**Kick-off memo: polishing cobot**

The state training agency is preparing a framework tender for its technical colleges and sheltered woodworking shops. They sand bent and waved wooden strips by hand, slowly and unevenly. They want a polishing cobot: a six-axis collaborative arm with a force sensor and a sander at its end. Plan for 500 a year, in the middle price class. Bids are also judged on upkeep, so a college technician must be able to exchange a joint with ordinary tools and no matched parts.

Targets:
- Payload 5 kg including the tool, working radius 900 mm, joint speed 180°/s, repeatability ±0.05 mm.
- Bare arm: at least 300° each way in every joint, 140° at the elbow.
- Sand hollows down to 300 mm radius, pressing with 10 to 30 N, held within 2 N. The pad's edge may catch with 50 N.
- With its flange clamped, the tool head survives 200 N along the tool or across it.
- At most 32 kg with the tool and all that fixes it to a slotted table; footprint within 300 x 200 mm.
- IP54. The cell provides dust extraction.
- About 150 W in ordinary work, at 48 V. Our existing cabinet supplies this and contains the safety controller. Every bench has air at 6 bar.
- The arm holds its pose when stopped or without power. A trapped person can be freed by hand, even with the mains off.

Fixed interfaces: tool flange to ISO 9409-1-50-4-M6; pedestals with four M8 on a 132 mm circle; slotted tables taking M8 at 210 x 120 mm.

We have turning, milling, grinding, sheet metal, welding, printing and assembly in house, and regular suppliers for castings, forgings, extrusions, mouldings, rubber, gears, circuit boards, heat treatment and finishing.

**Design reasoning**

**What the shoulder has to lift**

I start with the arm stretched out level. The payload alone asks 5 × 9.81 × 0.9 = 44 N·m of the shoulder. My estimate of the arm's own weight adds about 90, so 134 N·m in all. That number rules the layout, because every kilogram in the wrist costs about 8 N·m.

The radius is made of a 427 mm upper arm, a 357 mm forearm and a 116 mm step in the wrist: 900 mm to the last axis. A wrist whose three axes meet in a point is easier to compute, but needs its drives packed behind it with shafts through the forearm. I choose an offset wrist of three equal joints. It can be exchanged joint by joint, which the colleges need.

One joint size for all six axes would be simplest to stock. But the bought pieces of the large joint weigh 2.5 kg against 0.7 for the small one. Three large ones in the wrist would add 5.4 kg at about 0.8 m, or 42 N·m, and the shoulder would fail. So there are two sizes, with 120 and 80 mm housings, three of each.

**Torque, axis by axis**

Both sizes have a frameless motor, a hollow strain-wave gear of 101:1 and a crossed roller bearing. At 180°/s the motor turns at 30 × 101 = 3,030 rpm, within its 3,100. I count 78% efficiency.

- Shoulder: 134 N·m against a rating of 140. The motor gives 1.9 × 101 × 0.78 = 150. 
- Base: no weight to lift, only inertia and friction. It uses the same joint, whose bearing carries the arm's tilt: 134 N·m is a couple of 1.5 kN on its 89 mm roller circle.
- Elbow: 5 × 9.81 × 0.473 = 23 N·m for the payload, and about as much again for forearm and wrist. The large joint is generous here, but saves a third size.
- Wrist 1: a payload centred 50 mm past the flange asks 5 × 9.81 × 0.194 = 9.5 N·m. With the wrist's own weight I estimate 12.7 against 14. Here the gear sets the rating; the motor could give 39.
- Wrist 2 has a shorter lever, and wrist 3 carries a centred load about its own axis.

Pressing with 30 N along the tool adds at most 30 × 0.116 = 3.5 N·m at wrist 1. The fitted tool is about 1.5 kg, so that fits.

The brakes hold 2.4 × 101 = 242 N·m on the large joints and 45 on the small ones. Each has a hand lever, placed where the cap's slanted seat is lowest, so that a finger reaches it once the cap is off.

**Seams that a technician can open**

Axial flange bolts would need an outside rim or access from within. Instead, every seam is a spigot in a socket, clamped by radial screws from outside. Sixteen M4 at 4 kN on a 50 mm radius, with friction of 0.12, hold about 380 N·m. A loose fit takes some of that, and the joint's peak is 204. One pin in an open keyway sets the angle, so nothing is reamed in pairs. The socket goes on warmed by 30 K, which opens a 100 mm bore by 0.07 mm.

Housings, base, elbow and both arm tubes are sand cast in A356 round cores. Milling them from solid would waste most of the block, and the arm tubes widen just behind their mouths. At 1,500 housings of each size a year I prefer sand moulds to die-casting tools with side cores. Only seats, faces, grooves and holes are machined. The upper arm narrows to 84 mm with a 5 mm wall; 204 N·m there is 204,000 / 23,100 = 9 MPa.

Output flanges are turned from 7075. Motor shafts are 42CrMo4, hardened and ground where seals and bearings sit. Cable tubes and brake plates are turned, and the carriers over the brakes are milled, all in 6061. Caps are moulded in ABS with draft, wire guards laser cut, gaskets die cut, and the seam rings moulded in silicone.

**Wires inside, hose outside**

Power and CAN run through the hollow joints, tied on both sides of each. In a large joint 150.6 mm lie between the cable guide's tie and the tube's far end, so a whole turn twists them by 360 / 0.1506 = 2,390°/m. In the wrist it is 2,736. Both are about four fifths of what the fine-stranded wire bears. There are no hard stops; software guards the wires. As the output encoder repeats each turn, how the count survives a power cut has still to be worked out.

An 8 mm air hose would leave only 7 mm of the large joints' bore, and 5 in the wrist, to wires that must twist freely. So it is strapped outside. The price is that, with the hose on, the controller must hold each wrist axis within 35° of the working pose.

**Feeling 30 N**

I could estimate the press from motor currents. But 30 N at full reach is 27 N·m at the shoulder, and 22% gear loss on 134 N·m is 29. The friction is as large as the signal. So the sensor sits between flange and tool: a hardened steel hub on four gauged spokes. At 200 N I expect 0.3 mV/V; on 2.5 V that is 3.75 µV per newton on each of four bridges.

With 200 N across the shroud's lower edge, the tilt at the spokes is 200 × 0.111 = 22 N·m. If two spokes took it all, their necks would see about 380 MPa. At the pad's face, and at 45° to the spokes, it comes to some 500. Hardened 420 steel yields at about 1,300, so it bears this even doubled by the notch at the necks' corners.

**The sander**

A 125 mm disc in a 300 mm hollow stands off by 62.5² / 600 = 6.5 mm. A 67 mm disc stands off by 1.9, which its 4 mm foam backing takes up. Hence a 66 mm pad.

An electric motor of 150 W would draw 3 A more through wrist wires that already carry 4.8 behind a 7 A fuse. A vane air motor of 240 g uses the bench's air instead. It turns an eccentric with a 2.5 mm orbit at 12,000 rpm, balanced by two opposed half discs. The pad spins freely on two 6000 bearings. An acetal shroud covers the eccentric.

**Putting it together**

Each joint is built on the bench: shaft seal and stator, then shaft with rotor and bearings, brake plate and brake; from the other end the gear, bearing and output flange; then the motor's encoder ring, carrier, cable tube, encoder reader, output ring and drive board. The arm is joined from the base outward, with wires threaded at each seam. Caps and rings close it. Sensor, adapter and sander follow, and the hose last. To exchange a joint, the technician opens the caps, cuts the wires' ties and unplugs them, rolls the rings aside, removes the radial screws and warms the sockets to part them.

**Check against the brief**

- Payload: to be tested. With its centre at 900 mm I estimate 4% in hand at the shoulder and 9% at wrist 1, and an arm 7% heavier than estimated would use up the first. If the wrist holds it out to 978 mm, the shoulder is asked about 138 N·m, which leaves almost nothing. A payload centred much further out than 50 mm must be lighter. The first castings must be weighed, and thinned if they are over.
- Radius: met, 900 mm. Speed: met by the motor's rating, 184°/s at 3,100 rpm; with full payload at full reach, to be tested.
- Repeatability: to be tested. The 19-bit output encoder steps 0.011 mm at 900 mm.
- Travel: met for the bare arm, ±360° and ±160° at the elbow. With the hose on, the wrist is far more limited.
- Hollows of 300 mm: by geometry, 1.9 mm of the foam's 4 closes the gap. That 10 N does this isn't shown; the foam must be chosen for it. Press within 2 N: to be tested.
- 50 N on the pad's edge: met for strength. It makes 1.65 N·m, or 206 N on each bearing, whose static rating is about 1,900, and the pad's own orbit adds to that; the bearings' life is to be tested.
- 200 N on the tool head: met by calculation for the sensor, to be proved. If it comes on the pad, it also loads the air motor's own bearings, which are to be tested. The sensor has no overload stop, so a harder crash can ruin it until one is designed in.
- Mass: 28.3 kg of 32 by estimate, met. Footprint: met, 250 x 170 mm, not counting the supply cable's plug. That has only 32 mm left within the 200; the buyer must be asked whether it counts.
- IP54: to be tested. Lip seals, gaskets and rings close the joints, caps and seams. Under the base, a sheet metal cover straight on the casting would let dust and water creep in, so a 0.5 mm rubber gasket lies between them, pressed by six screws 55 mm apart.
- 150 W: to be tested. There are no vents, so the large drives pass their heat to the housing through a gap pad.
- Holding pose: met by the brakes, 242 N·m against the shoulder's 138 and 45 against wrist 1's 12.7.
- Freeing a person: with power, the cabinet can release a chosen brake, but the push that turns a joint back through its 101:1 gear must still be worked out. With the mains off, missed as asked: a cap's four screws need a tool, on the large joints under an adhesive disc, before a hand reaches the lever. The arm must also be supported first. Before any arm goes to a college, the cabinet's brake release must get a battery of its own, and open the chosen brake only in short pulses, so that the arm cannot drop far. A helper must still hold it up meanwhile, or each pulse lets its weight down on a person beneath it; the sink at each pulse is to be tested, and the battery will need upkeep. The battery's size and the pulses' length have still to be worked out, and the model has neither the battery nor the pulsed release.
- Joint exchange: to be tested. No parts are matched, but a tight seam needs a hot-air gun to part it.
- Interfaces: met. The tool flange has the standard's four M6 on 50 mm, 63 mm spigot and 31.5 mm recess. The foot fits the pedestals, and a 16 mm plate fits the tables.
- Price: not costed, which must be done before the bid.
- Working beside people: not shown. Contact forces must be measured against ISO/TS 15066.

One more weak spot: I estimate that the tool rocks on the sensor's spokes at 230 Hz, and the sander shakes at 200. So close, the shaking grows about fourfold. That margin needs an early test, and stiffer necks or a slower motor if it fails.

design.py (build123d, millimetres) builds the pieces and their assembly, and ends with product, the parts list, where each made piece names the folder of its shop programs. Its other words: bodies: what moves as one, the first standing still; joins: how the copies of a body hold; joints: a tree, each at 0 in the pose drawn; holds_by: the pair that keeps a setting, or hand, or load; flexible: thin and springy; couples: gears, screws, belts and cables; order: each copy with the way it comes from, and how far; show: about six seconds of the product at work; stands: false if it is held, hung or bolted down; mounted: what a wall, door or bench holds; prop: only held or worked on; yearly: how many are made in a year; spec: the ratings, loads, sizes and flows of such a product; drives: what moves each axis; tools: tool points with their payload; unit: two parts of one bought reducer or screw; harnesses: wires and cables with their ends, holds and runs, cut to length. Part 1 of 3:

FILE: design.py
"""Six-axis collaborative arm of 5 kg payload and 900 mm radius, with a six-axis force sensor and an orbital air sander."""

from dataclasses import dataclass
from functools import cache
from math import acos, atan2, cos, degrees, radians, sin, sqrt, tan

from build123d import *


# ---------------------------------------------------------------- axes
SHOULDER_HEIGHT, UPPER_ARM, FOREARM, WRIST_SIDE, WRIST_STEP, FLANGE_DROP = 147, 427, 357, 141, 116, 105
POSE = (-155, -15.5, -103, 157.5, 107, 141)
TRAVEL, ELBOW_TRAVEL, SPEED, PAYLOAD = 360, 160, 180, 5
RATIO = 101  # 200 teeth held, 202 driven

# ---------------------------------------------------------------- fits and screws
LEAD, EDGE = 0.5, 0.3  # lead-in chamfer, broken edge
SLIP, BOND, RUN_GAP = 0.02, 0.03, 0.5  # a side: pilots, bonded seats; between links that turn
FIT, SEAM_PLAY, GRIP, HUG = 0.005, 0.002, 0.006, 0.3  # a side: pilots of gears and encoders; between links, k6 in H7; bearings pressed; rubber stretched on
CLEAR = {3: 3.4, 4: 4.5, 5: 5.5, 6: 6.6, 8: 9}
PITCH = {3: 0.5, 4: 0.7, 5: 0.8, 6: 1, 8: 1.25}
HEAD = {3: 5.5, 4: 7, 5: 8.5, 6: 10, 8: 13}  # ISO 4762
KEY = {3: 2.5, 4: 3, 5: 4, 6: 5, 8: 6}
SMALL_KEY = {3: 2, 4: 2.5, 6: 4}  # ISO 7380 and ISO 10642
COUNTERSINK = 2.24  # ISO 10642, in diameters


@dataclass(frozen=True)
class Seam:
    """A socket that takes the next link's spigot, and goes on warmed by 30 K. The bore centres it, one face stops it, one pin in an open keyway clocks it.
    The radial screws, in a groove under a blue ring, clamp the socket's wall onto the spigot: at 4 kN (M4) or 2.4 kN (M3) they would draw it in by 0.026 to 0.038,
    and the loosest fit has 0.016 a side. Friction then still holds 370 N m on the large seams, 140 at the elbow and 85 on the wrist."""

    radius: float
    bore: float
    depth: float
    land: float
    groove: float
    screw: int
    length: int
    count: int
    pin: tuple  # diameter, length, depth in the spigot

    band = property(lambda s: s.land + s.groove)
    row = property(lambda s: s.land + s.groove / 2)
    seat = property(lambda s: s.bore / 2 + s.screw - 0.5)
    tapped = property(lambda s: s.bore / 2 - s.seat + s.length + 3.5)
    pin_foot = property(lambda s: s.bore / 2 - s.pin[2])
    throat = property(lambda s: s.bore / 2 - 4)
    angles = property(lambda s: evenly(s.count))
    keyway = property(lambda s: (s.pin[0] + PIN_PLAY, s.pin_foot + s.pin[1] + s.pin[0] / 2, s.row + s.pin[0] / 2 + LEAD))  # width, outer radius, length


LARGE_SEAM = Seam(radius=60, bore=100, depth=12, land=2.5, groove=7.5, screw=4, length=10, count=16, pin=(5, 8, 4.8))
ELBOW_SEAM = Seam(radius=42.5, bore=68, depth=12, land=1.5, groove=6, screw=3, length=8, count=16, pin=(4, 6, 3.8))
WRIST_SEAM = Seam(radius=40, bore=64, depth=9, land=1.5, groove=6, screw=3, length=8, count=12, pin=(4, 6, 3.8))
PIN_PLAY, PIN_GRIP, PIN = 0.03, 0.03, (3, 12)  # on the diameter: pins that slide, pins that are pressed; the small locating pins
PIN_TRAVEL = 1.5  # of a pair's second pin, along its slot
LAND_DROP, GROOVE_DROP, RING_PROUD, HEAD_PLAY = 0.6, 1.6, 0.3, 0.2

# ---------------------------------------------------------------- joint modules
BEARING_WIDTH, SHAFT_SEAL_WIDTH, WASHER_GAP, END_TURN = 7, 4, 1, 5
WELL_HUB = 50  # round the large motor's bearings, inside its end turns
PLATE_PILOT, PLATE_THICK, BRAKE_HEIGHT, BRAKE_EAR = 3, 7, 15, 3
PLATE_SCREWS, BRAKE_SCREWS, PILLARS, LEAD_HOLE, PLATE_RELIEF = (76, 180, 284), (0, 180), (45, 135, 225, 315), 7, 5
RELEASE, RELEASE_Z, RELEASE_SLOT = (10, 2), 9, 12  # the brake's hand lever: width, thickness; over the brake's foot; its slot in the carrier
CAM_RING, CAM_GROOVE, CAM_LAND = (1.75, 1.2), (0.4, 1.3), 1.2  # the wave generator's snap ring: width, thickness; its groove: depth, width
TUBE_COLLAR, TUBE_SPIGOT, TUBE_SCREWS, TUBE_BEARING_WIDTH = 2, 1, (30, 150, 270), 4
CARRIER_HEIGHT, DECK, DECK_BOSS, CARRIER_SINK, HEAD_WINDOW = 24.5, 2.5, 2.5, 5.5, 7.5
CARRIER_SCREWS, CARRIER_PINS, READER_SCREWS, CARRIER_THREAD = (32, 148, 212, 328), (62, 225), (62, 118), 10
CARRIER_SLOT, EAR_SLOT, LEAD_SLOT = 8, 7, 15  # width; heights over the brake's ears and over the leads of motor and brake
MAGNET, MOTOR_RING, OUTPUT_RING, SET_SCREW = 38, 5.5, 4.5, 6  # the encoder rings: diameter, heights
READ_GAP, READ_HEAD, HEAD_X = 0.5, (5, 1), 3 - MAGNET / 2
LEDGE, LEDGE_Y, HEAT_PAD = (38, 7, 7.8), -31.3, 1.5  # under the large drives' transistors: length, width, height
TIE_FOOT, TIE_REACH, TIE_RISE = 1, 7, 5.5  # a tie mount: under its screw, from screw to saddle, up to the bundle's middle
LONG_PILLAR, SHORT_PILLAR, PILLAR_STUD, BOARD = 20, 10, 8, 1.6
GUARD_THICK, GUARD_WIDTH, GUARD_NOSE, TAB = 2, 7, 13, (2.5, 5, 10)  # tab: off the axis, width, height
TAB_SLEEVE, SEALING_WASHER = (0.7, 6), 0.5  # wall, length; thickness
GASKET, GASKET_GAP = 2, 1.35  # closed-cell foam, squeezed by a third
CAP_WALL, BOSS, BLEND = 2.5, 10, 2
CAP_RIBS, RIB, RIB_PLAY = (60, 120, 240, 300), (1.2, 3, 5), 0.2  # they centre a cap in its housing: thickness, width, depth


@dataclass(frozen=True)
class Module:
    """One size of joint. The origin is where the neck's axis (+x) meets the joint's; the cap is at +z, the output at -z."""

    name: str
    seam: Seam
    mouth: float  # to the end of the neck
    out: float  # to the mouth of the socket on the output
    top: float  # to the end of the cap
    cut_low: float  # the cap's slanted seat, opposite the neck
    cut_high: float  # and on the neck's side
    wall: float
    web: float  # of the output flange
    rigid: tuple  # rigid ring: diameter, width, bolt circle
    flex: float  # flexspline, across its teeth
    cross: tuple  # crossed roller bearing: outside, roller circle, bore, width, bolt circle
    brim: float
    gear_screws: tuple  # count, length
    flange_screws: tuple  # count, length, angle of the first
    seal: tuple  # output seal: outside, width
    shaft: float
    bearing: float
    shaft_seal: float
    inner_seal: tuple  # between motor shaft and output flange: bore, outside, width
    tube: float
    tube_bearing: tuple  # number, outside
    stator: tuple  # outside, bore, stack
    winding: float  # across the end turns
    wells: tuple  # ring pockets for the end turns: depth in the housing's floor, in the brake plate
    plate_circle: float
    brake: float
    pillar_circle: float
    window: tuple  # cable way from the neck: width, from z, to z
    board: tuple  # diameter, across flats

    radius = property(lambda j: j.seam.radius)
    screw = property(lambda j: j.seam.screw)
    room = property(lambda j: j.radius - j.wall)
    end = property(lambda j: RUN_GAP - j.out)
    foot = property(lambda j: -j.out - j.seam.depth)
    seal_top = property(lambda j: j.end + EDGE + j.seal[1])
    rim_top = property(lambda j: j.seal_top + 0.7)
    rigid_z = property(lambda j: j.foot + j.web)
    inner_z = property(lambda j: j.rigid_z + j.rigid[1])
    outer_z = property(lambda j: j.rim_top + RUN_GAP + j.screw)
    brim_z = property(lambda j: j.inner_z + j.cross[3])
    gear_z = property(lambda j: j.brim_z + j.brim)
    cam_z = property(lambda j: j.rigid_z + 1)
    cam_top = property(lambda j: j.inner_z + 5)
    cam_seat = property(lambda j: j.shaft - 1)
    cam_flats = property(lambda j: j.cam_seat - 0.6)
    cam_groove = property(lambda j: (j.cam_seat - 2 * CAM_GROOVE[0], j.cam_z + CAM_LAND, j.cam_z + CAM_LAND + CAM_GROOVE[1]))  # diameter, from z, to z
    tapped = property(lambda j: j.seam.tapped - 1)
    floor = property(lambda j: j.gear_z + 12.5)
    front_z = property(lambda j: j.floor - BEARING_WIDTH)
    shaft_seal_z = property(lambda j: j.front_z - EDGE - SHAFT_SEAL_WIDTH)
    stack_z = property(lambda j: j.floor - j.wells[0] + END_TURN + 1)
    winding_top = property(lambda j: j.stack_z + j.stator[2] + END_TURN)
    rear_z = property(lambda j: j.winding_top + 1 - j.wells[1])
    belt = property(lambda j: j.rear_z + PLATE_PILOT)
    brake_z = property(lambda j: j.belt + PLATE_THICK)
    nose_z = property(lambda j: j.rigid_z - j.inner_seal[2] + RUN_GAP)
    reader_z = property(lambda j: j.brake_z + CARRIER_HEIGHT)
    deck_z = property(lambda j: j.reader_z - DECK)
    shaft_top = property(lambda j: j.deck_z - 1.5)
    motor_ring_z = property(lambda j: j.deck_z - 1 - MOTOR_RING)
    output_ring_z = property(lambda j: j.reader_z + BOARD + READ_HEAD[1] + READ_GAP)
    tube_top = property(lambda j: j.output_ring_z + OUTPUT_RING)
    board_z = property(lambda j: j.reader_z + SHORT_PILLAR)
    guard_z = property(lambda j: j.board_z + BOARD + SHORT_PILLAR)
    boss_z = property(lambda j: j.guard_z + GUARD_THICK + SHORT_PILLAR)
    channel = property(lambda j: j.stator[0] / 2 + j.screw + 1)
    lead_y = property(lambda j: -max(j.stator[0] / 2 - 6, j.brake / 2 + LEAD_HOLE / 2 - 0.5))
    flange_angles = property(lambda j: [j.flange_screws[2] + k * 360 / j.flange_screws[0] for k in range(j.flange_screws[0])])
    shaft_end = property(lambda j: j.shaft - 0.5)
    flats = property(lambda j: j.shaft - 1.5)
    tube_spigot = property(lambda j: j.inner_seal[1] - 2)
    tube_circle = property(lambda j: j.inner_seal[1] + 6)
    brake_circle = property(lambda j: j.brake + 7)
    deck_boss = property(lambda j: j.tube_bearing[1] + 3)
    tie_seat = property(lambda j: Plane((j.board[1] / 2, 0, j.deck_z - 2.5), x_dir=(0, 1, 0), z_dir=(1, 0, 0)).location)


LARGE = Module("Large", LARGE_SEAM, mouth=78, out=68, top=84, cut_low=17, cut_high=68, wall=5, web=6, rigid=(85, 10, 77), flex=63,
               cross=(110, 89, 67, 24, 102), brim=3, gear_screws=(12, 30), flange_screws=(16, 25, 0), seal=(112, 4), shaft=25, bearing=37, shaft_seal=32,
               inner_seal=(22, 28, 4), tube=17, tube_bearing=(6703, 23), stator=(85, 55, 25), winding=80, wells=(4, PLATE_PILOT),
               plate_circle=97, brake=62, pillar_circle=72, window=(40, -16, 40), board=(86, 72))
WRIST = Module("Wrist", WRIST_SEAM, mouth=55, out=61, top=75, cut_low=3, cut_high=50, wall=4.5, web=4.5, rigid=(50, 6.5, 44), flex=36,
               cross=(70, 53, 38, 14.5, 64), brim=2.5, gear_screws=(8, 16), flange_screws=(8, 16, 22.5), seal=(72, 3), shaft=20, bearing=32, shaft_seal=26,
               inner_seal=(18, 24, 3), tube=15, tube_bearing=(6702, 21), stator=(50, 33, 14), winding=47, wells=(0, 0),
               plate_circle=60, brake=40, pillar_circle=52, window=(26, -18, 24), board=(63, 52))
LARGE_CAP_EDGE, WRIST_CAP_EDGE, BUTTON_CAP_EDGE, CAP_DRAFT = 9, 7, 4, 1.5
DISH, DISC, DISH_DEPTH, DISC_THICK = 94, 82, 3, 0.5
BUTTON_CAP_TOP, BUTTON, BUTTON_HOLE, BUTTON_PROUD = 78, 36, 22, 3.5

# ---------------------------------------------------------------- base and links
MOUNT = (250, 170, 16)
MOUNT_HOLES, MOUNT_SINK, MOUNT_CORNER = (210, 120), 9, 3  # to the table's slots
FOOT, FOOT_RIM, BASE_WAIST, FLARE_TOP, BOLT_SEAT, SCALLOP = 149, 9, 118, 44, 12, 16
BASE_HEIGHT = SHOULDER_HEIGHT - LARGE.out
BASE_CIRCLE, BASE_BOLTS, BASE_DOWELS, DOWEL, DOWEL_DEPTH = 132, (45, 135, 225, 315), (0, 180), 6, 6
SCALLOP_CIRCLE = BASE_WAIST + SCALLOP + 2 * EDGE
BASE_ROOM, BASE_WEB, WEB_HOLE, EARTH_AT, TIE_AT = 100, (56, 62), 44, (34, 0), (-35, 0)
COVER, COVER_THICK, COVER_GASKET, COVER_RECESS, COVER_CIRCLE, COVER_SCREWS = 117, 1.5, 0.5, 4.5, 109, (20, 80, 140, 200, 260, 320)
INLET_Z, INLET_FACE, INLET_SPOT, INLET_THREAD = 30, 57, 30, 20  # M20 x 1.5
ARM_LENGTH = UPPER_ARM - 2 * LARGE.mouth
ARM_WAIST, ARM_WALL = 84, 5
ELBOW_STEP = LARGE.mouth + LARGE.out + WRIST_STEP - WRIST_SIDE
ELBOW_RISE, ELBOW_REACH, ELBOW_LEDGE, ELBOW_FULL = ELBOW_STEP - LARGE.out, 70, 5, (0.85, 0.8)
ELBOW_SKIN = ((ELBOW_RISE - LARGE_SEAM.band, 0, LARGE_SEAM.radius, LARGE_SEAM.radius), (ELBOW_REACH - ELBOW_SEAM.band, 0, ELBOW_SEAM.radius, ELBOW_SEAM.radius))
ELBOW_ROOM = ((ELBOW_RISE - LARGE_SEAM.depth - ELBOW_LEDGE, -3, 50, 53), (ELBOW_REACH - ELBOW_SEAM.depth - ELBOW_LEDGE, -2, 33, 36))
FOREARM_LENGTH = FOREARM - ELBOW_REACH - WRIST.mouth
FOREARM_WAIST, FOREARM_WALL = 64, 4.5

# ---------------------------------------------------------------- flange, ISO 9409-1-50-4-M6
FLANGE_BODY, FLANGE_SPIGOT, SPIGOT_LENGTH, FLANGE_RECESS, RECESS_DEPTH, FLANGE_CIRCLE = 78, 63, 6, 31.5, 6, 50
CORNERS = (45, 135, 225, 315)
FLANGE_FLOOR, SOCKET_Z, SOCKET_FACE, SOCKET_SPOT = -92, -87, 37.5, 12
TOOL_BOARD, TOOL_BOARD_FLAT, TOOL_BOARD_CIRCLE, TOOL_BOARD_SCREWS, SPACER = 54, 19, 44, (90, 180, 270), 3

# ---------------------------------------------------------------- sensor and sander; z counts from the flange's face
TOOL_TURN = 60
SENSOR, SENSOR_TOP, SENSOR_WEB, SENSOR_GAP, SENSOR_END = 70, -6, -18, 0.7, -32
# Each spoke is stiff but for a neck at the hub. There 200 N along the tool give 150 microstrain (0.3 mV/V on each of four bridges), and 8 N m of tilt 490 (1 mV/V).
SPOKE, NECK = (7, 8.5), (2.5, 6.5, 5.7)  # width, height; width, height, length
HUB, SPAN, FLEXURE, SLOT = 23, 56, (1, 16), 2.7  # the tool rocks on the spokes at 230 Hz, over the sander's 200
RELIEF, RELIEF_CORNER, WINDOW_CORNER, RIM_CIRCLE = (61, 22), 4.5, 1.6, 62
STEM, STEM_END, STEM_CIRCLE, SENSOR_BOARD, SENSOR_BOARD_Z, SENSOR_BOARD_THICK = 20, -33, 12, 52, -25, 1
STEM_PIN, STEM_HOLE, STEM_RECESS, CUP_WAY = 7, 4.3, (21, 4.5), 6.2  # the stem's dowel, off the axis; its screws' holes, and the room of their heads
CUP_ROOM, CUP_FLOOR, CUP_CIRCLE, CUP_SPIGOT, NOTCH, NOTCH_Z = 54, -29, 62, -44, 7.6, -22.5
CUP_SCREWS = (22.5, 112.5, 202.5, 292.5)
SENSOR_PILOT, SENSOR_FACE, SENSOR_SEAM, LID, LID_SIZE = 67, -8, 0.2, 0.5, 66.7
SENSOR_PIN_CIRCLE, SENSOR_PIN_ANGLE, SENSOR_PIN_DEPTH = 60, 32, 5
SENSOR_SPOT, SENSOR_SPOT_ANGLE = (5, 0.5), -58
SENSOR_SEAL = (53, 69, 1)  # closed-cell foam in the measuring gap, squeezed by 30%
GAUGE, TERMINAL, TERMINAL_AT = (3.2, 2.3, 0.1), (6, 6, 0.3), 23  # along the spoke, across it, thickness
ADAPTER, ADAPTER_CORNER, ADAPTER_SPLIT, ADAPTER_END, ADAPTER_CIRCLE = 72, 2, -37, -55, 84
SANDER, SANDER_CORNER, SANDER_END, SANDER_CIRCLE = 54, 4, -97, 57
SANDER_SEAM_Z, SANDER_SEAM = -76, (0.8, 0.3)  # width, depth
MOTOR, MOTOR_TOP, MOTOR_END, SPINDLE_HOLE = 40, -53, -87, 24
MOTOR_SPRING, SPRING_SEAT = (35.5, 18.3, 0.9, 1.3), 36  # DIN 2093 C: outside, bore, thickness, fitted height; 2.05 high when free, it clamps the motor with 800 N
MOTOR_PIN_AT = (-16, 0)  # clocks the motor to its ports and takes its torque
ROTOR_TOP, ROTOR_HEX = MOTOR_TOP - 2.5, (5, 6)  # the rotor's rear end; its socket for an ISO 2936 key: across flats, depth
PORT_Y, PORT_Z, PORT, PORT_PITCH, PORT_DEPTH = 11, -79, 9.728, 0.907, 13.5  # G1/8
FITTING, SILENCER, PORT_SPOT, PORT_STUD = 20, 28, (20, 0.5), 6
PORT_SEAL = (5, 8.5, 9)  # bore, outside, free length; each fitting squeezes one by a sixth onto its seat on the motor
SHROUD_ROWS = [(33.5, -126), (33.5, -123), (30.5, -118), (29.5, -114), (29.5, -108), (27, -104), (26.5, SANDER_END)]
SHROUD_GROOVE, SHROUD_FLUTES = (57, -112, -110), (18, 2, 31.5)  # diameter, from z, to z; count, width, radius of their floor
SHROUD_ROOM, SHROUD_MOUTH, SHROUD_EYE, SHROUD_WEB, SHROUD_CIRCLE = 48, 60, 29, 3, 39
THROW, CRANK, CRANK_NECK, CRANK_TOP, CRANK_SHOULDER, CRANK_END, CRANK_STUD = 1.25, 32, 21, -89, -101, -126, 8  # 2.5 mm orbit
WEIGHT, WEIGHT_THICK, TRIM_THICK, TRIM_TOP = 40, 2.4, 2.5, -104  # two opposed half discs balance pad and spindle, in force and in couple
PAD_BEARING, SPINDLE_SEAL = (10, 26, 8), (16, 26, 4)
CRANK_RELIEFS = ((22, 0.7), (14, 5.5))  # over the inner ring and over the spindle's screw: diameter, depth
SNAP_GROOVE, SNAP_RING, SNAP_LUG, POCKET_END = (27.2, 1.3), (22, 1.2, 310), (3.8, 2), -120  # DIN 472: diameter, width; bore, thickness, degrees; lug, its hole
POCKET_TOP = POCKET_END + 2 * PAD_BEARING[2]
COLLAR, COLLAR_END, SPINDLE_FLATS, SPINDLE_THREAD = 13, -121, (14, 2.5), 10  # flats: across, height
PAD, PAD_BACK, PAD_TOP, PAD_END, ABRASIVE = 66, 52, -129, -141, 4

TOOL_BUS_PLUG, TOOL_CAN_PLUG, TOOL_PLUG, SENSOR_PLUG, GAUGE_PLUG = (6, -11), (0, 13.5), (11, 1), (15.5, 0), (13.5, 14.5)  # sockets on the two boards
WEIGHT_ROOT, SINK, ADAPTER_SINK = 2.5, (6, 5), (8, 6)  # fillet; counterbores for M3 and M4
COVER_THREAD, FLANGE_THREAD, TOOL_BOARD_THREAD, STEM_THREAD, CUP_THREAD, ADAPTER_THREAD, SANDER_THREAD, SHROUD_THREAD = 8, 11, 8, 12, 10, 14, 11, 7.5  # depths

# ---------------------------------------------------------------- air line and work
HOSE, STRAP_THICK, STRAP_WIDTH = 8, 2, 22
ARM_STRAP, FOREARM_STRAP = (204, ARM_WAIST / 2 + 0.4, 80), (172, FOREARM_WAIST / 2 + 0.5, -25)  # along the link, radius, angle of the hose
STRAP_TAIL = [(37.5, -18), (38, -40), (20, -65), (-8, -76), (-15, -63), (8, -52), (20, -36)]
WOOD_TOP = [(-328, 109), (-279, 182), (-237, 213), (-187, 224), (-135, 217), (-80, 194), (-28, 170), (26, 152), (81, 135), (136, 123), (200, 117), (268, 129), (335, 162), (412, 218)]
WOOD_THICK, WOOD_BACK, WOOD_WIDTH = 14, -522, 110
BENCH, BENCH_AT, BENCH_BOARD = (760, 140, 103), (45, -592), 18


# ================================================================ sketches and patterns
def broken(points):
    """The corners of a profile; a third number chamfers that corner."""
    corners = []
    for before, here, after in zip(points[-1:] + points[:-1], points, points[1:] + points[:1]):
        at = Vector(here[:2])
        spots = [at + (Vector(other[:2]) - at).normalized() * here[2] for other in (before, after)] if len(here) > 2 else [at]
        corners += [(p.X, p.Y) for p in spots]
    return corners


def section(outside, inside=()):
    """A half section about z. Both sides are (radius, z), listed upward."""
    with BuildSketch(Plane.XZ) as sketch:
        with BuildLine():
            Polyline(broken([*outside, *reversed(inside)]), close=True)
        make_face()
    return sketch.sketch


def band(bore, outside, z0, z1, edge=EDGE):
    """The half section of a plain ring with broken edges."""
    return section([(outside / 2, z0, edge), (outside / 2, z1, edge)], [(bore / 2, z0, edge), (bore / 2, z1, edge)])


def evenly(count):
    return [(k + 0.5) * 360 / count for k in range(count)]


def circle(diameter, angles, z=0):
    return [(diameter / 2 * cos(radians(a)), diameter / 2 * sin(radians(a)), z) for a in angles]


def spots(diameter, places):
    """Circles on a level, to be extruded as holes or bosses."""
    with BuildSketch(Plane.XY.offset(places[0][2])) as sketch:
        with Locations([p[:2] for p in places]):
            Circle(diameter / 2)
    return sketch.sketch


def hole_and_slot(pin, places):
    """The seats of two pins: a hole that locates, and a slot in line with it that only clocks."""
    (x0, y0, z), (x, y, _) = places
    with BuildSketch(Plane.XY.offset(z)) as sketch:
        with Locations((x0, y0)):
            Circle(pin / 2)
        with Locations((x, y)):
            SlotCenterToCenter(PIN_TRAVEL, pin + PIN_PLAY, rotation=degrees(atan2(y - y0, x - x0)))
    return sketch.sketch


def well(outside, z):
    """The ring pocket for a winding's end turns."""
    with BuildSketch(Plane.XY.offset(z)) as sketch:
        Circle(outside / 2)
        Circle(WELL_HUB / 2, mode=Mode.SUBTRACT)
    return sketch.sketch


def double_d(diameter, flats, z):
    with BuildSketch(Plane.XY.offset(z)) as sketch:
        Circle(diameter / 2)
        Rectangle(flats, 2 * diameter, mode=Mode.INTERSECT)
    return sketch.sketch


def radial(seam, mouth, radius, angles=None):
    """Places round a seam, z pointing outward. mouth: the socket's mouth, z pointing out of the socket."""
    return [mouth * Rot(0, 0, a) * Pos(radius, 0, -seam.row) * Rot(0, 90, 0) for a in angles or seam.angles]


def neck_mouth(j):
    return Pos(j.mouth, 0, 0) * Rot(0, 90, 0)


UP, DOWN = (Align.CENTER, Align.CENTER, Align.MIN), (Align.CENTER, Align.CENTER, Align.MAX)
FLIP = Rot(180, 0, 0)
QUARTER = [(1, 0, 1), (1, 1, sqrt(0.5)), (0, 1, 1)]  # a quarter circle: poles and weights
ELBOW_MOUTHS = ((LARGE_SEAM, Pos(0, 0, ELBOW_RISE)), (ELBOW_SEAM, Pos(ELBOW_REACH, 0, 0) * Rot(0, 90, 0)))


def collar_outside(seam, mouth=0, land=None):
    land, groove = land or seam.radius - LAND_DROP, seam.radius - GROOVE_DROP
    return [(groove, mouth - seam.band), (groove, mouth - seam.land), (land, mouth - seam.land), (land, mouth)]


def collar_inside(seam, mouth=0):
    return [(seam.throat, mouth - seam.depth), (seam.bore / 2, mouth - seam.depth), (seam.bore / 2, mouth, LEAD)]


@cache
def collar(seam):
    """The grooved end of a link, still solid."""
    with BuildPart() as part:
        revolve(section(collar_outside(seam), [(0, -seam.band), (0, 0)]), Axis.Z)
    return part.part


@cache
def socket_bore(seam, reach):
    with BuildPart() as part:
        revolve(section([(seam.throat, -reach), *collar_inside(seam), (seam.radius, 0), (seam.radius, 1)], [(0, -reach), (0, 1)]), Axis.Z)
    return part.part


@cache
def socket_holes(seam):
    """The counterbored holes of a socket's radial screws, and the keyway of its pin."""
    with BuildPart() as part:
        with Locations(radial(seam, Pos(), seam.seat)):
            Cylinder((HEAD[seam.screw] + HEAD_PLAY) / 2, seam.radius - seam.seat, align=UP)
            Cylinder(CLEAR[seam.screw] / 2, seam.screw + 1, align=DOWN)
        width, reach, length = seam.keyway
        with BuildSketch(), Locations((reach - 2 * width, 0)):
            SlotOverall(4 * width, width)
        extrude(amount=-length)
    return part.part


@cache
def spigot_holes(seam, depth):
    """The holes that those screws go into, and the one that the pin is pressed into."""
    with BuildPart() as part:
        with Locations(radial(seam, Pos(), seam.bore / 2 + 1)):
            Cylinder(seam.screw / 2, depth + 1, align=DOWN)
        with Locations(radial(seam, Pos(), seam.pin_foot, [0])):
            Cylinder((seam.pin[0] - PIN_GRIP) / 2, seam.pin[1], align=UP)
    return part.part


# ================================================================ outer bodies
@cache
def tee(j):
    """A barrel and a neck of one diameter that flow into each other through four conic blends."""
    r, neck, ends = j.radius, j.mouth - j.seam.band, (j.end, j.cut_high + 4)
    faces = []
    for side in (-1, 1):
        for way, z in zip((-1, 1), ends):
            net = [[(neck, side * r * c, way * r * s), (r * s, side * r * c, way * r * s), (r * s, side * r * c, z)] for c, s, _ in QUARTER]
            faces.append(Face.make_bezier_surface(net, [[w, w * BLEND, w] for *_, w in QUARTER]))
        cheek = [Edge.make_bezier((neck, side * r, 0), (0, side * r, 0), (0, side * r, z), weights=[1, BLEND, 1]) for z in ends]
        faces.append(Face(Wire([cheek[0], Edge.make_line(*((0, side * r, z) for z in ends)), cheek[1]])))
    faces.append(Face.extrude(Edge.make_circle(r, Plane.XY.offset(ends[0]), 90, 270), (0, 0, ends[1] - ends[0])))
    for plane, turns in [(Plane.XY.offset(z), (0, 90, 270, 360)) for z in ends] + [(Plane.YZ.offset(neck), (0, 90, 180, 270, 360))]:
        faces.append(Face(Wire([Edge.make_circle(r, plane, a, b) for a, b in zip(turns, turns[1:])])))
    return Solid(Shell(faces))


def slant(j):
    """The seat of the cap."""
    return Plane((0, 0, (j.cut_low + j.cut_high) / 2), x_dir=(2 * j.radius, 0, j.cut_high - j.cut_low), z_dir=(j.cut_low - j.cut_high, 0, 2 * j.radius))


@cache
def dome(j, top, edge, dished, wall=0):
    """A cap's outer body, or with a wall the room in it; both run on below the seat."""
    low, lean = j.cut_low - 6 - wall, tan(radians(CAP_DRAFT))
    side = [(j.radius - wall - (z - j.cut_low - 10) * lean, z) for z in (low, top - wall)]
    dish = [(DISH / 2 + wall / 2, top - wall), (DISC / 2 + EDGE + wall / 2, top - wall - DISH_DEPTH), (0, top - wall - DISH_DEPTH)]
    with BuildPart() as part:
        with BuildSketch(Plane.XZ) as sketch:
            Polygon((0, low), *side, *(dish if dished else [(0, top - wall)]), align=None)
            fillet(sketch.vertices().sort_by_distance((*side[1], 0))[0], edge - wall)
        revolve(axis=Axis.Z)
    return part.part


@cache
def bend(start, finish):
    """A smooth quarter bend from a level oval (z, middle x, half length, half width) to an upright one (x, middle z, half height, half width)."""
    (z, x0, long0, wide0), (x, z1, long1, wide1) = start, finish
    faces, rims = [], ([], [])
    for way, side in ((1, 1), (-1, 1), (-1, -1), (1, -1)):
        net = []
        for c, s, _ in QUARTER:
            a, b = Vector(x0 + way * long0 * s, side * wide0 * c, z), Vector(x, side * wide1 * c, z1 + way * long1 * s)
            net.append([a, a + Vector(0, 0, b.Z - a.Z) * ELBOW_FULL[0], b + Vector(a.X - b.X, 0, 0) * ELBOW_FULL[1], b])
        faces.append(Face.make_bezier_surface(net, [[w] * 4 for *_, w in QUARTER]))
        for rim, end in zip(rims, (0, -1)):
            rim.append(Edge.make_bezier(*(row[end] for row in net), weights=[w for *_, w in QUARTER]))
    return Solid(Shell(faces + [Face(Wire(rim)) for rim in rims]))


def tube_rows(first, last, length, waist, wall):
    """A waisted link: its lower spigot, the three points of its outside arc, its upper spigot, and the same for the inside."""
    low, high = first.bore / 2 - SEAM_PLAY, last.bore / 2 - SEAM_PLAY
    eyes = [s.seat - s.length - 1 for s in (first, last)]
    ease, foot, head = 3 * wall + 5, EDGE - first.depth, length + last.depth - EDGE
    sink = 1 - (1 - 2 * ease / length) ** 2
    skin = [(first.radius, 0), (waist / 2, length / 2), (last.radius, length)]
    room = [(first.radius - (first.radius - waist / 2) * sink - wall, ease), (waist / 2 - wall, length / 2),
            (last.radius - (last.radius - waist / 2) * sink - wall, length - ease)]
    lower = [(eyes[0], wall), (eyes[0], foot), (low - LEAD, foot), (low, foot + LEAD), (low, 0)]
    upper = [(high, length), (high, head - LEAD), (high - LEAD, head), (eyes[1], head), (eyes[1], length - wall)]
    return lower, skin, upper, room


UPPER_ARM_TUBE = (LARGE_SEAM, LARGE_SEAM, ARM_LENGTH, ARM_WAIST, ARM_WALL)
FOREARM_TUBE = (ELBOW_SEAM, WRIST_SEAM, FOREARM_LENGTH, FOREARM_WAIST, FOREARM_WALL)
FAR_END = {ARM_LENGTH: Pos(0, 0, ARM_LENGTH) * FLIP, FOREARM_LENGTH: Pos(0, 0, FOREARM_LENGTH) * Rot(0, 180, 0)}  # the socket that takes a link's upper spigot


# ================================================================ base and links
def make_mounting_plate():
    with BuildPart() as part:
        with BuildSketch():
            RectangleRounded(*MOUNT[:2], MOUNT_CORNER)
        extrude(amount=MOUNT[2])
        extrude(spots(8, circle(BASE_CIRCLE, BASE_BOLTS)), MOUNT[2], mode=Mode.SUBTRACT)
        extrude(spots(DOWEL - PIN_GRIP, circle(BASE_CIRCLE, BASE_DOWELS, MOUNT[2])), 1 - DOWEL_DEPTH, mode=Mode.SUBTRACT)
        with Locations((0, 0, MOUNT[2])), GridLocations(*MOUNT_HOLES, 2, 2):
            CounterBoreHole(CLEAR[8] / 2, HEAD[8] / 2 + 1, MOUNT_SINK)
    return part.part


def base_flare():
    return [(FOOT / 2, FOOT_RIM), (BASE_WAIST / 2 + 4.5, (FOOT_RIM + FLARE_TOP) / 2 - 1), (BASE_WAIST / 2, FLARE_TOP)]


def base_inside():
    return [(COVER / 2 + LEAD, 0), (COVER / 2 + LEAD, COVER_RECESS), (BASE_ROOM / 2, COVER_RECESS), (BASE_ROOM / 2, BASE_WEB[0], 3),
            (WEB_HOLE / 2, BASE_WEB[0], 1), (WEB_HOLE / 2, BASE_WEB[1], 1), (LARGE_SEAM.throat, BASE_WEB[1], 2), *collar_inside(LARGE_SEAM, BASE_HEIGHT)]


def make_base():
    flare = base_flare()
    neck = [(BASE_WAIST / 2, BASE_HEIGHT - LARGE_SEAM.band), *collar_outside(LARGE_SEAM, BASE_HEIGHT, BASE_WAIST / 2)]
    with BuildPart() as part:
        with BuildSketch(Plane.XZ):
            with BuildLine():
                ThreePointArc(flare)
                Polyline(broken([flare[2], *neck, *reversed(base_inside()), (FOOT / 2, 0, LEAD), flare[0]]))
            make_face()
        revolve(axis=Axis.Z)
        add(Pos(0, 0, BASE_HEIGHT) * socket_holes(LARGE_SEAM), mode=Mode.SUBTRACT)
        extrude(spots(SCALLOP, circle(SCALLOP_CIRCLE, BASE_BOLTS, BOLT_SEAT)), BASE_HEIGHT, mode=Mode.SUBTRACT)
        extrude(spots(CLEAR[8], circle(BASE_CIRCLE, BASE_BOLTS)), BOLT_SEAT, mode=Mode.SUBTRACT)
        extrude(hole_and_slot(DOWEL, circle(BASE_CIRCLE, BASE_DOWELS)), DOWEL_DEPTH, mode=Mode.SUBTRACT)
        extrude(spots(3, circle(COVER_CIRCLE, COVER_SCREWS, COVER_RECESS)), COVER_THREAD, mode=Mode.SUBTRACT)
        extrude(spots(4, [(*EARTH_AT, BASE_WEB[0])]), BASE_WEB[1] - BASE_WEB[0], mode=Mode.SUBTRACT)
        extrude(spots(3, [(TIE_AT[0] + TIE_REACH, TIE_AT[1], BASE_WEB[0])]), BASE_WEB[1] - BASE_WEB[0], mode=Mode.SUBTRACT)
        with Locations(Pos(0, INLET_FACE, INLET_Z) * Rot(-90, 0, 0)):
            Cylinder(INLET_SPOT / 2, 20, align=UP, mode=Mode.SUBTRACT)
            Cylinder(INLET_THREAD / 2, 12, align=DOWN, mode=Mode.SUBTRACT)
    return part.part


def make_base_cover():
    with BuildPart() as part:
        Cylinder(COVER / 2, COVER_THICK, align=UP)
        extrude(spots(CLEAR[3], circle(COVER_CIRCLE, COVER_SCREWS)), COVER_THICK, mode=Mode.SUBTRACT)
    return part.part


def make_base_gasket():
    """Flat rubber between the base and its cover."""
    with BuildPart() as part:
        add(make_washer(BASE_ROOM, COVER, COVER_GASKET))
        extrude(spots(CLEAR[3], circle(COVER_CIRCLE, COVER_SCREWS)), COVER_GASKET, mode=Mode.SUBTRACT)
    return part.part


def housing_bore(j):
    """Seats of output seal, gear, shaft seal, front bearing, stator and brake plate, and the room under the cap."""
    seal, gear, lip, stator = j.seal[0] / 2, j.cross[0] / 2, j.shaft / 2 + 1.5, j.stator[0] / 2
    return [(seal + LEAD, j.end), (seal, j.end + LEAD), (seal, j.seal_top), (gear, j.seal_top, LEAD), (gear, j.gear_z), (lip, j.gear_z),
            (lip, j.shaft_seal_z), (j.shaft_seal / 2, j.shaft_seal_z), (j.shaft_seal / 2, j.front_z, LEAD), (j.bearing / 2 + SLIP / 2, j.front_z),
            (j.bearing / 2 + SLIP / 2, j.floor, LEAD), (stator - 1, j.floor), (stator - 1, j.stack_z), (stator, j.stack_z), (stator, j.belt, LEAD),
            (j.room, j.belt), (j.room, j.top)]


@cache
def neck_room(j, stock=0):
    """The cored hollow behind the neck's socket, and the cable way from there to the room under the cap."""
    width, z0, z1 = j.window
    with BuildPart() as part:
        with BuildSketch(Plane.YZ.offset(j.channel + 1)):
            Circle(j.seam.throat)
        extrude(amount=j.mouth + stock - j.channel)
        Cylinder(j.radius - 1, 4 * j.radius, rotation=(0, 0, 180), mode=Mode.SUBTRACT)
        with BuildSketch(Plane.YZ.offset(j.channel)), Locations((0, (z0 + z1) / 2)):
            RectangleRounded(width, z1 - z0, 8)
        extrude(amount=j.radius - j.channel)
    return part.part


def gear_hole_depth(j):
    return j.gear_screws[1] - (j.gear_z - j.outer_z) + 3


def plate_hole_depth(j):
    return 4 * j.screw - PLATE_THICK + 3


def housing(j):
    with BuildPart() as part:
        add(tee(j))
        split(bisect_by=slant(j), keep=Keep.BOTTOM)
        add(neck_mouth(j) * collar(j.seam))
        revolve(section(housing_bore(j), [(0, j.end), (0, j.top)]), Axis.Z, mode=Mode.SUBTRACT)
        if j is LARGE:
            extrude(well(j.stator[0] - 2, j.floor), -j.wells[0], mode=Mode.SUBTRACT)
        add(neck_room(j), mode=Mode.SUBTRACT)
        add(neck_mouth(j) * socket_bore(j.seam, j.seam.depth + 1), mode=Mode.SUBTRACT)
        add(neck_mouth(j) * socket_holes(j.seam), mode=Mode.SUBTRACT)
        extrude(spots(j.screw, circle(j.cross[4], evenly(j.gear_screws[0]), j.gear_z)), gear_hole_depth(j), mode=Mode.SUBTRACT)
        extrude(spots(j.screw, circle(j.plate_circle, PLATE_SCREWS, j.belt)), -plate_hole_depth(j), mode=Mode.SUBTRACT)
    return part.part


def make_large_housing():
    return housing(LARGE)


def make_wrist_housing():
    return housing(WRIST)


def link_tube(first, last, length, waist, wall):
    lower, skin, upper, room = tube_rows(first, last, length, waist, wall)
    with BuildPart() as part:
        with BuildSketch(Plane.XZ):
            with BuildLine():
                Polyline(room[0], *lower, skin[0])
                ThreePointArc(skin)
                Polyline(skin[2], *upper, room[2])
                ThreePointArc(room)
            make_face()
        revolve(axis=Axis.Z)
        add(spigot_holes(first, first.tapped), mode=Mode.SUBTRACT)
        add(FAR_END[length] * spigot_holes(last, last.tapped), mode=Mode.SUBTRACT)
    return part.part


def make_upper_arm():
    return link_tube(*UPPER_ARM_TUBE)


def make_forearm():
    return link_tube(*FOREARM_TUBE)


def make_elbow():
    with BuildPart() as part:
        add(bend(*ELBOW_SKIN))
        for seam, mouth in ELBOW_MOUTHS:
            add(mouth * collar(seam))
            add(mouth * socket_bore(seam, seam.depth + ELBOW_LEDGE), mode=Mode.SUBTRACT)
            add(mouth * socket_holes(seam), mode=Mode.SUBTRACT)
        add(bend(*ELBOW_ROOM), mode=Mode.SUBTRACT)
    return part.part


# ================================================================ caps and rings
LARGE_CAP = (LARGE, LARGE.top, LARGE_CAP_EDGE, True)
WRIST_CAP = (WRIST, WRIST.top, WRIST_CAP_EDGE, False)
BUTTON_CAP = (WRIST, BUTTON_CAP_TOP, BUTTON_CAP_EDGE, False)


@cache
def cap_bosses(j, top, dished):
    with BuildPart() as part:
        extrude(spots(BOSS, circle(j.pillar_circle, PILLARS, j.boss_z)), top - DISH_DEPTH * dished - 1 - j.boss_z, taper=-1)
    return part.part


@cache
def cap_holes(j, top, button):
    with BuildPart() as part:
        extrude(spots(HEAD[3] + 1, circle(j.pillar_circle, PILLARS, j.boss_z + CAP_WALL)), top - j.boss_z, taper=-1)
        extrude(spots(CLEAR[3], circle(j.pillar_circle, PILLARS, j.boss_z)), CAP_WALL)
        if button:
            extrude(spots(BUTTON_HOLE, [(0, 0, top - CAP_WALL)]), 2 * CAP_WALL)
    return part.part


@cache
def cap_ribs(j, top, edge, dished):
    thick, width, depth = RIB
    face, back = j.room - RIB_PLAY, j.room - width
    with BuildPart() as part:
        for angle in CAP_RIBS:
            seat = slant(j).origin.Z + (j.cut_high - j.cut_low) / 2 * cos(radians(angle)) * j.room / j.radius
            with BuildPart():
                with BuildSketch(Plane.XZ.rotated((0, 0, angle))):
                    Polygon((back, seat - depth), (face - 1, seat - depth), (face, seat - depth / 2), (face + 0.1, seat + depth), (j.radius, seat + depth),
                            (j.radius, top), (back - 0.7, top), align=None)
                extrude(amount=2 * thick, both=True)
                with BuildSketch(Plane.XY.rotated((0, 0, angle)).offset(seat - depth - 1)), Locations((j.room, 0)):
                    Rectangle(5 * width, thick)
                extrude(amount=top, taper=-0.55, mode=Mode.INTERSECT)
        add(dome(j, top, edge, dished, CAP_WALL / 2), mode=Mode.INTERSECT)
    return part.part


def cap(j, top, edge, dished, button=False):
    with BuildPart() as part:
        add(dome(j, top, edge, dished))
        add(dome(j, top, edge, dished, CAP_WALL), mode=Mode.SUBTRACT)
        add(cap_bosses(j, top, dished))
        add(cap_holes(j, top, button), mode=Mode.SUBTRACT)
        split(bisect_by=slant(j).offset(GASKET_GAP), keep=Keep.TOP)
        add(cap_ribs(j, top, edge, dished))
    return part.part


def make_large_cap():
    return cap(*LARGE_CAP)


def make_wrist_cap():
    return cap(*WRIST_CAP)


def make_button_cap():
    return cap(*BUTTON_CAP, button=True)


def make_cap_disc():
    """Self-adhesive film over the screws of a large cap."""
    with BuildPart() as part:
        Cylinder(DISC / 2, DISC_THICK, align=UP)
    return part.part


def gasket_ovals(j):
    return [(r / slant(j).z_dir.Z, r) for r in (j.radius - 1, j.room)]


def gasket(j):
    """Self-adhesive foam on the cap's seat."""
    outer, inner = gasket_ovals(j)
    with BuildPart() as part:
        with BuildSketch():
            Ellipse(*outer)
            Ellipse(*inner, mode=Mode.SUBTRACT)
        extrude(amount=GASKET)
    return part.part


def make_large_gasket():
    return gasket(LARGE)


def make_wrist_gasket():
    return gasket(WRIST)


def ring_profile(seam, lipped):
    """A band in a seam's groove. At a joint it has a lip, which reaches over the land to the running gap."""
    inside = [(r - HUG, z) for r, z in collar_outside(seam)[:2]]
    if lipped:
        return [(seam.radius + RING_PROUD, -seam.band), (seam.radius + RING_PROUD, 0)], inside + collar_outside(seam)[2:]
    return [(seam.radius, -seam.band), (seam.radius, -seam.land)], inside


def seam_ring(seam, lipped):
    with BuildPart() as part:
        revolve(section(*ring_profile(seam, lipped)), Axis.Z)
    return part.part


def make_large_joint_ring():
    return seam_ring(LARGE_SEAM, True)


def make_upper_arm_ring():
    return seam_ring(LARGE_SEAM, False)


def make_elbow_ring():
    return seam_ring(ELBOW_SEAM, False)


def make_forearm_ring():
    return seam_ring(WRIST_SEAM, False)


def make_wrist_joint_ring():
    return seam_ring(WRIST_SEAM, True)


# ================================================================ made parts of a joint
def output_flange_profile(j):
    """Bored in one chucking: the seats of cable tube, inner seal and rigid ring, and the pilot on the crossed roller bearing's inner ring."""
    rim, lip, top = j.seam.bore / 2 - SEAM_PLAY, (j.cross[4] - HEAD[j.screw]) / 2 - RUN_GAP, j.outer_z - 1.5
    eye, seal, seat, pilot, seal_z = j.tube_spigot / 2, j.inner_seal[1] / 2, j.rigid[0] / 2, j.cross[1] / 2, j.rigid_z - j.inner_seal[2]
    outside = [(rim, j.foot, LEAD), (rim, j.rim_top, LEAD), (lip, j.rim_top), (lip, top, EDGE)]
    inside = [(eye, j.foot), (eye, seal_z), (seal, seal_z), (seal, j.rigid_z, EDGE), (seat, j.rigid_z), (seat, j.inner_z - RUN_GAP, LEAD),
              (pilot, j.inner_z - RUN_GAP), (pilot, top, LEAD)]
    return outside, inside


def output_flange(j):
    with BuildPart() as part:
        revolve(section(*output_flange_profile(j)), Axis.Z)
        extrude(spots(CLEAR[j.screw], circle(j.rigid[2], j.flange_angles, j.foot)), j.web, mode=Mode.SUBTRACT)
        extrude(spots(3, circle(j.tube_circle, TUBE_SCREWS, j.foot)), j.web, mode=Mode.SUBTRACT)
        add(Pos(0, 0, -j.out) * spigot_holes(j.seam, j.tapped), mode=Mode.SUBTRACT)
    return part.part


def make_large_output_flange():
    return output_flange(LARGE)


def make_wrist_output_flange():
    return output_flange(WRIST)


def cable_tube_profile(j):
    rim, spigot, r, eye, end = j.tube_circle / 2 + 3.5, j.tube_spigot / 2 - FIT, j.tube / 2 - FIT, j.tube / 2 - 1, j.foot - TUBE_COLLAR
    outside = [(rim, end, EDGE), (rim, j.foot), (spigot, j.foot), (spigot, j.foot + TUBE_SPIGOT, EDGE), (r, j.foot + TUBE_SPIGOT), (r, j.tube_top, EDGE)]
    return outside, [(eye, end), (eye, j.tube_top)]


def cable_tube(j):
    """It turns with the output flange, and runs in a bearing beside the output's encoder ring."""
    with BuildPart() as part:
        revolve(section(*cable_tube_profile(j)), Axis.Z)
        extrude(spots(CLEAR[3], circle(j.tube_circle, TUBE_SCREWS, j.foot)), -TUBE_COLLAR, mode=Mode.SUBTRACT)
    return part.part


def make_large_cable_tube():
    return cable_tube(LARGE)


def make_wrist_cable_tube():
    return cable_tube(WRIST)


def ground_seats(j):
    """Diameter, from z, to z: the inner seal's track, wave generator, shaft seal's track (which the bearing slips over), front and rear bearing."""
    seat = j.shaft + 2 * GRIP
    return [(j.inner_seal[0], j.nose_z, j.cam_z), (j.cam_seat + 2 * GRIP, j.cam_z, j.cam_top), (j.shaft - 0.05, j.cam_top, j.front_z),
            (seat, j.front_z, j.floor), (seat, j.rear_z, j.brake_z)]


def motor_shaft_profile(j, stock=0):
    nose, cam, track, front, rear = (d / 2 + stock for d, *_ in ground_seats(j))
    end, rotor, stop, eye = j.shaft_end / 2 - SLIP, j.shaft / 2 + 1.5 - BOND, j.shaft / 2 + 2.4, j.inner_seal[0] / 2 - 1
    ramp = [(stop, j.floor + 1)] if j is LARGE else [(rotor, j.stack_z - 3), (stop, j.stack_z - 2)]
    outside = [(nose, j.nose_z, LEAD), (nose, j.cam_z), (cam, j.cam_z, EDGE), (cam, j.cam_top), (cam + EDGE, j.cam_top), (track, j.cam_top + 1), (track, j.front_z - EDGE),
               (front, j.front_z), (front, j.floor), (rotor, j.floor), *ramp, (stop, j.stack_z), (rotor, j.stack_z), (rotor, j.rear_z, EDGE),
               (rear, j.rear_z), (rear, j.brake_z - EDGE), (end, j.brake_z), (end, j.shaft_top, EDGE)]
    return outside, [(eye, j.nose_z), (eye, j.shaft_top)]

def motor_shaft(j):
    with BuildPart() as part:
        revolve(section(*motor_shaft_profile(j)), Axis.Z)
        floor, z0, z1 = j.cam_groove
        revolve(section([(j.shaft, z0), (j.shaft, z1)], [(floor / 2, z0), (floor / 2, z1)]), Axis.Z, mode=Mode.SUBTRACT)
        for z, flats, align in ((j.cam_top, j.cam_flats, DOWN), (j.brake_z + 1, j.flats, UP)):
            with Locations((0, 0, z)), GridLocations(flats + 4, 0, 2, 1):
                Box(4, j.shaft, 30, align=align, mode=Mode.SUBTRACT)
    return part.part


def make_large_motor_shaft():
    return motor_shaft(LARGE)


def make_wrist_motor_shaft():
    return motor_shaft(WRIST)


def brake_plate_profile(j):
    pilot, rim, seat, eye = j.stator[0] / 2 - FIT, j.room - 1.5, j.bearing / 2, j.bearing / 2 - 3
    roof = j.rear_z + BEARING_WIDTH + WASHER_GAP
    return [(pilot, j.rear_z, LEAD), (pilot, j.belt), (rim, j.belt, EDGE), (rim, j.brake_z, EDGE)], [(seat, j.rear_z, LEAD), (seat, roof), (eye, roof), (eye, j.brake_z, EDGE)]


def plate_holes(j):
    """The threads of carrier and brake, and the holes of the carrier's pins."""
    return circle(j.pillar_circle, CARRIER_SCREWS, j.rear_z) + circle(j.brake_circle, BRAKE_SCREWS, j.rear_z), circle(j.pillar_circle, CARRIER_PINS, j.rear_z)


def brake_plate(j):
    with BuildPart() as part:
        revolve(section(*brake_plate_profile(j)), Axis.Z)
        split(bisect_by=Plane.YZ.offset(j.channel - 1), keep=Keep.BOTTOM)
        through, (threads, pins) = PLATE_PILOT + PLATE_THICK, plate_holes(j)
        extrude(spots(CLEAR[j.screw], circle(j.plate_circle, PLATE_SCREWS, j.rear_z)), through, mode=Mode.SUBTRACT)
        extrude(spots(3, threads), through, mode=Mode.SUBTRACT)
        extrude(spots(PIN[0] - PIN_GRIP, pins), through, mode=Mode.SUBTRACT)
        if j is LARGE:
            extrude(well(j.winding + 2 * RUN_GAP, j.rear_z), j.wells[1], mode=Mode.SUBTRACT)
        else:
            extrude(spots(PLATE_RELIEF, threads + pins), PLATE_PILOT, mode=Mode.SUBTRACT)
        extrude(spots(LEAD_HOLE, [(0, j.lead_y, j.rear_z)]), through, mode=Mode.SUBTRACT)
    return part.part


def make_large_brake_plate():
    return brake_plate(LARGE)


def make_wrist_brake_plate():
    return brake_plate(WRIST)


def carrier(j):
    """A bell over the brake. It holds the tube's bearing and the encoder reader on one boss, and leads the drive's heat to the housing."""
    width = j.board[1]
    with BuildPart() as part:
        with BuildSketch(Plane.XY.offset(j.brake_z)):
            RectangleRounded(width, width, width / 4)
        extrude(amount=CARRIER_HEIGHT)
        extrude(spots(j.deck_boss - 2 * SLIP, [(0, 0, j.reader_z)]), DECK_BOSS)
        if j is LARGE:
            with Locations((0, LEDGE_Y, j.reader_z)):
                Box(*LEDGE, align=UP)
        room, seat, eye = j.brake / 2 + 1, j.tube_bearing[1] / 2 + SLIP / 2, j.tube_bearing[1] / 2 - 1
        roof, top = j.deck_z + TUBE_BEARING_WIDTH, j.reader_z + DECK_BOSS
        revolve(section([(room, j.brake_z), (room, j.deck_z), (seat, j.deck_z, EDGE), (seat, roof), (eye, roof), (eye, top)],
                        [(0, j.brake_z), (0, top)]), Axis.Z, mode=Mode.SUBTRACT)
        with Locations((0, 0, j.brake_z)):
            Box(width, CARRIER_SLOT, EAR_SLOT, align=UP, mode=Mode.SUBTRACT)
            Box(CARRIER_SLOT, width, LEAD_SLOT, align=UP, mode=Mode.SUBTRACT)
            Box(width, RELEASE_SLOT, RELEASE_Z + RELEASE[1] + 1, align=(Align.MAX, Align.CENTER, Align.MIN), mode=Mode.SUBTRACT)
        with Locations(circle(j.pillar_circle, CARRIER_SCREWS, j.reader_z)):
            CounterBoreHole(CLEAR[3] / 2, (HEAD[3] + HEAD_PLAY) / 2, CARRIER_SINK)
        extrude(hole_and_slot(PIN[0], circle(j.pillar_circle, CARRIER_PINS, j.brake_z)), PIN[1] - PLATE_THICK + 1, mode=Mode.SUBTRACT)
        extrude(spots(3, circle(j.pillar_circle, PILLARS + READER_SCREWS, j.reader_z)), -CARRIER_THREAD, mode=Mode.SUBTRACT)
        extrude(spots(HEAD_WINDOW, [(HEAD_X, 0, j.deck_z)]), DECK + DECK_BOSS, mode=Mode.SUBTRACT)
        with Locations(j.tie_seat * Pos(TIE_REACH, 0)):
            Cylinder(3 / 2, 8, align=DOWN, mode=Mode.SUBTRACT)
    return part.part


def make_large_carrier():
    return carrier(LARGE)


def make_wrist_carrier():
    return carrier(WRIST)


def wire_guard(j):
    """A V on two pillars. The bus is tied to its upright tab, on the joint's axis and close under the cap: the twist spreads over the joint's whole length, and none reaches the plugs."""
    ends, nose = circle(j.pillar_circle, PILLARS[1:3]), Vector(-GUARD_NOSE, 0)
    inner, tip = -TAB[0] - GUARD_THICK, TAB[2]
    with BuildPart() as part:
        with BuildSketch():
            for end in ends:
                SlotCenterPoint((nose + end) / 2, end, GUARD_WIDTH)
            with Locations(ends):
                Circle(3.2 / 2, mode=Mode.SUBTRACT)
        extrude(amount=GUARD_THICK)
        with BuildSketch(Plane.XZ) as tab:
            Polygon((nose.X, 0), (-TAB[0], 0), (-TAB[0], tip), (inner, tip), (inner, GUARD_THICK), (nose.X, GUARD_THICK), align=None)
            fillet(tab.vertices().sort_by_distance((inner, GUARD_THICK, 0))[0], GUARD_THICK)
            fillet(tab.vertices().sort_by_distance((-TAB[0], 0, 0))[0], 2 * GUARD_THICK)
        extrude(amount=TAB[1] / 2, both=True)
    return part.part


def make_large_wire_guard():
    return wire_guard(LARGE)


def make_wrist_wire_guard():
    return wire_guard(WRIST)


def make_tab_sleeve():
    with BuildPart() as part:
        with BuildSketch():
            RectangleRounded(GUARD_THICK + 2 * TAB_SLEEVE[0], TAB[1] + 2 * TAB_SLEEVE[0], TAB_SLEEVE[0])
            Rectangle(GUARD_THICK, TAB[1], mode=Mode.SUBTRACT)
        extrude(amount=TAB_SLEEVE[1])
    return part.part


def drive_board(j):
    with BuildPart() as part:
        with BuildSketch():
            Circle(j.board[0] / 2)
            Rectangle(j.board[1], j.board[1], mode=Mode.INTERSECT)
            Circle(j.tube / 2, mode=Mode.SUBTRACT)
        extrude(amount=BOARD)
        extrude(spots(3.2, circle(j.pillar_circle, PILLARS)), BOARD, mode=Mode.SUBTRACT)
    return part.part


def plugs(j):
    """Where the sockets stand on a drive board."""
    half, apart = j.board[1] / 2, 10 if j is LARGE else 8.5
    return {"tube": (half - 7, apart), "neck": (half - 7, -apart), "motor": (0, (8.5 if j is LARGE else 5.5) - half), "brake": (-6, half - 4), "button": (6, half - 4), "wrist": (9, half - 6),
            "encoder": (4 - half, 0), "CAN tube": (17.8, 25) if j is LARGE else (10.2, 13), "CAN neck": (half - 5, 0)}


def make_large_drive_board():
    return drive_board(LARGE)


def make_wrist_drive_board():
    return drive_board(WRIST)


# ================================================================ bought parts of a joint
def make_stator(j):
    outside, bore, stack = j.stator
    with BuildPart() as part:
        revolve(band(bore, outside - 2 * BOND, j.stack_z, j.stack_z + stack), Axis.Z)
        revolve(band(bore + 3, j.winding, j.stack_z - END_TURN, j.winding_top, 1), Axis.Z)
    return part.part


def make_rotor(j):
    with BuildPart() as part:
        revolve(band(j.shaft + 3, j.stator[1] - 1, j.stack_z, j.stack_z + j.stator[2]), Axis.Z)
    return part.part


def make_wave_generator(j):
    """Centred on a ground seat and driven by two flats. The shaft's shoulder takes its thrust one way, a snap ring in its counterbore the other."""
    cam, hub = j.flex / 2 - 0.65, j.shaft / 2 + 3.5
    with BuildPart() as part:
        revolve(section([(cam, j.cam_z, EDGE), (cam, j.inner_z, LEAD), (hub, j.inner_z), (hub, j.cam_top)], [(0, j.cam_z), (0, j.cam_top)]), Axis.Z)
        extrude(double_d(j.cam_seat, j.cam_flats + 2 * SLIP, j.cam_z), j.cam_top - j.cam_z, mode=Mode.SUBTRACT)
        extrude(spots(j.cam_seat + 2 * (CAM_RING[0] + RUN_GAP), [(0, 0, j.cam_z)]), CAM_LAND + CAM_RING[1], mode=Mode.SUBTRACT)
    return part.part


def make_generator_ring(j):
    """It has no lugs, and is pushed on over a cone."""
    floor, z, _ = j.cam_groove
    with BuildPart() as part:
        revolve(band(floor, floor + 2 * CAM_RING[0], z, z + CAM_RING[1], 0.05), Axis.Z, 345)
    return part.part


def make_flexspline(j):
    cup, rim, clamp, skin = j.flex / 2, j.cross[0] / 2 - FIT, j.cross[1] / 2 + 1, 0.6
    sheet = j.brim_z + 1
    with BuildPart() as part:
        revolve(section([(cup, j.cam_z), (cup, sheet), (clamp, sheet), (clamp, j.brim_z), (rim, j.brim_z), (rim, j.gear_z, LEAD)],
                        [(cup - skin, j.cam_z), (cup - skin, sheet + skin), (clamp, sheet + skin), (clamp, j.gear_z)]), Axis.Z)
        extrude(spots(CLEAR[j.screw], circle(j.cross[4], evenly(j.gear_screws[0]), j.brim_z)), j.brim, mode=Mode.SUBTRACT)
    return part.part


def make_rigid_ring(j):
    with BuildPart() as part:
        revolve(band(j.flex + 0.1, j.rigid[0] - 2 * FIT, j.rigid_z, j.inner_z), Axis.Z)
        extrude(spots(CLEAR[j.screw], circle(j.rigid[2], j.flange_angles, j.rigid_z)), j.rigid[1], mode=Mode.SUBTRACT)
    return part.part


def raceway(j, play):
    """The V on which the two rings of a crossed roller bearing meet."""
    r, z, v = j.cross[1] / 2 + play, (j.outer_z + j.brim_z) / 2, j.screw - 1
    return [(r, z - v), (r + v, z), (r, z + v)]


def make_cross_inner_ring(j):
    vee, top = raceway(j, -FIT), j.brim_z - RUN_GAP
    with BuildPart() as part:
        revolve(section([(vee[0][0], j.inner_z, EDGE), *vee, (vee[0][0], top)], [(j.cross[2] / 2, j.inner_z), (j.cross[2] / 2, top, EDGE)]), Axis.Z)
        extrude(spots(j.screw, circle(j.rigid[2], j.flange_angles, j.inner_z)), 3 * j.screw, mode=Mode.SUBTRACT)
    return part.part


def make_cross_outer_ring(j):
    vee, rim = raceway(j, 0.04), j.cross[0] / 2 - FIT
    with BuildPart() as part:
        revolve(section([(rim, j.outer_z, EDGE), (rim, j.brim_z, LEAD)], [(vee[0][0], j.outer_z), *vee, (vee[0][0], j.brim_z)]), Axis.Z)
        extrude(spots(CLEAR[j.screw], circle(j.cross[4], evenly(j.gear_screws[0]), j.outer_z)), j.brim_z - j.outer_z, mode=Mode.SUBTRACT)
    return part.part


def make_bearing_ring(bore, outside, width, inner):
    race = bore / 2 + 0.16 * (outside - bore)
    track = [(race, 0), (race, width / 2 - 0.8), (race + 0.8, width / 2), (race, width / 2 + 0.8), (race, width)]
    with BuildPart() as part:
        if inner:
            revolve(section(track, [(bore / 2, 0, EDGE), (bore / 2, width, EDGE)]), Axis.Z)
        else:
            revolve(section([(outside / 2, 0, EDGE), (outside / 2, width, EDGE)], [(r + 0.02, z) for r, z in track]), Axis.Z)
    return part.part


def make_lip_seal(shaft, outside, width):
    """The lip looks down, toward the grease."""
    r, case = shaft / 2 - HUG / 2, outside / 2
    with BuildPart() as part:
        revolve(section([(case, 0, EDGE), (case, width, EDGE)], [(case - 1, 0), (case - 1, width - 1), (r + 1.3, width - 1), (r + 0.8, 0.5), (r, 0.5), (r, 1.2), (r + 0.6, width)]), Axis.Z)
    return part.part


def make_wave_washer(j):
    with BuildPart() as part:
        revolve(band(j.bearing - 6, j.bearing - 0.6, 0, WASHER_GAP, 0.2), Axis.Z)
    return part.part


def eared(diameter, ears):
    """A disc with an ear at each of its screws."""
    with BuildSketch(Plane.XY.offset(ears[0][2])) as sketch:
        Circle(diameter / 2)
        for x, y, _ in ears:
            SlotCenterPoint((x / 2, y / 2), (x, y), 7)
        with Locations([p[:2] for p in ears]):
            Circle(3.2 / 2, mode=Mode.SUBTRACT)
    return sketch.sketch
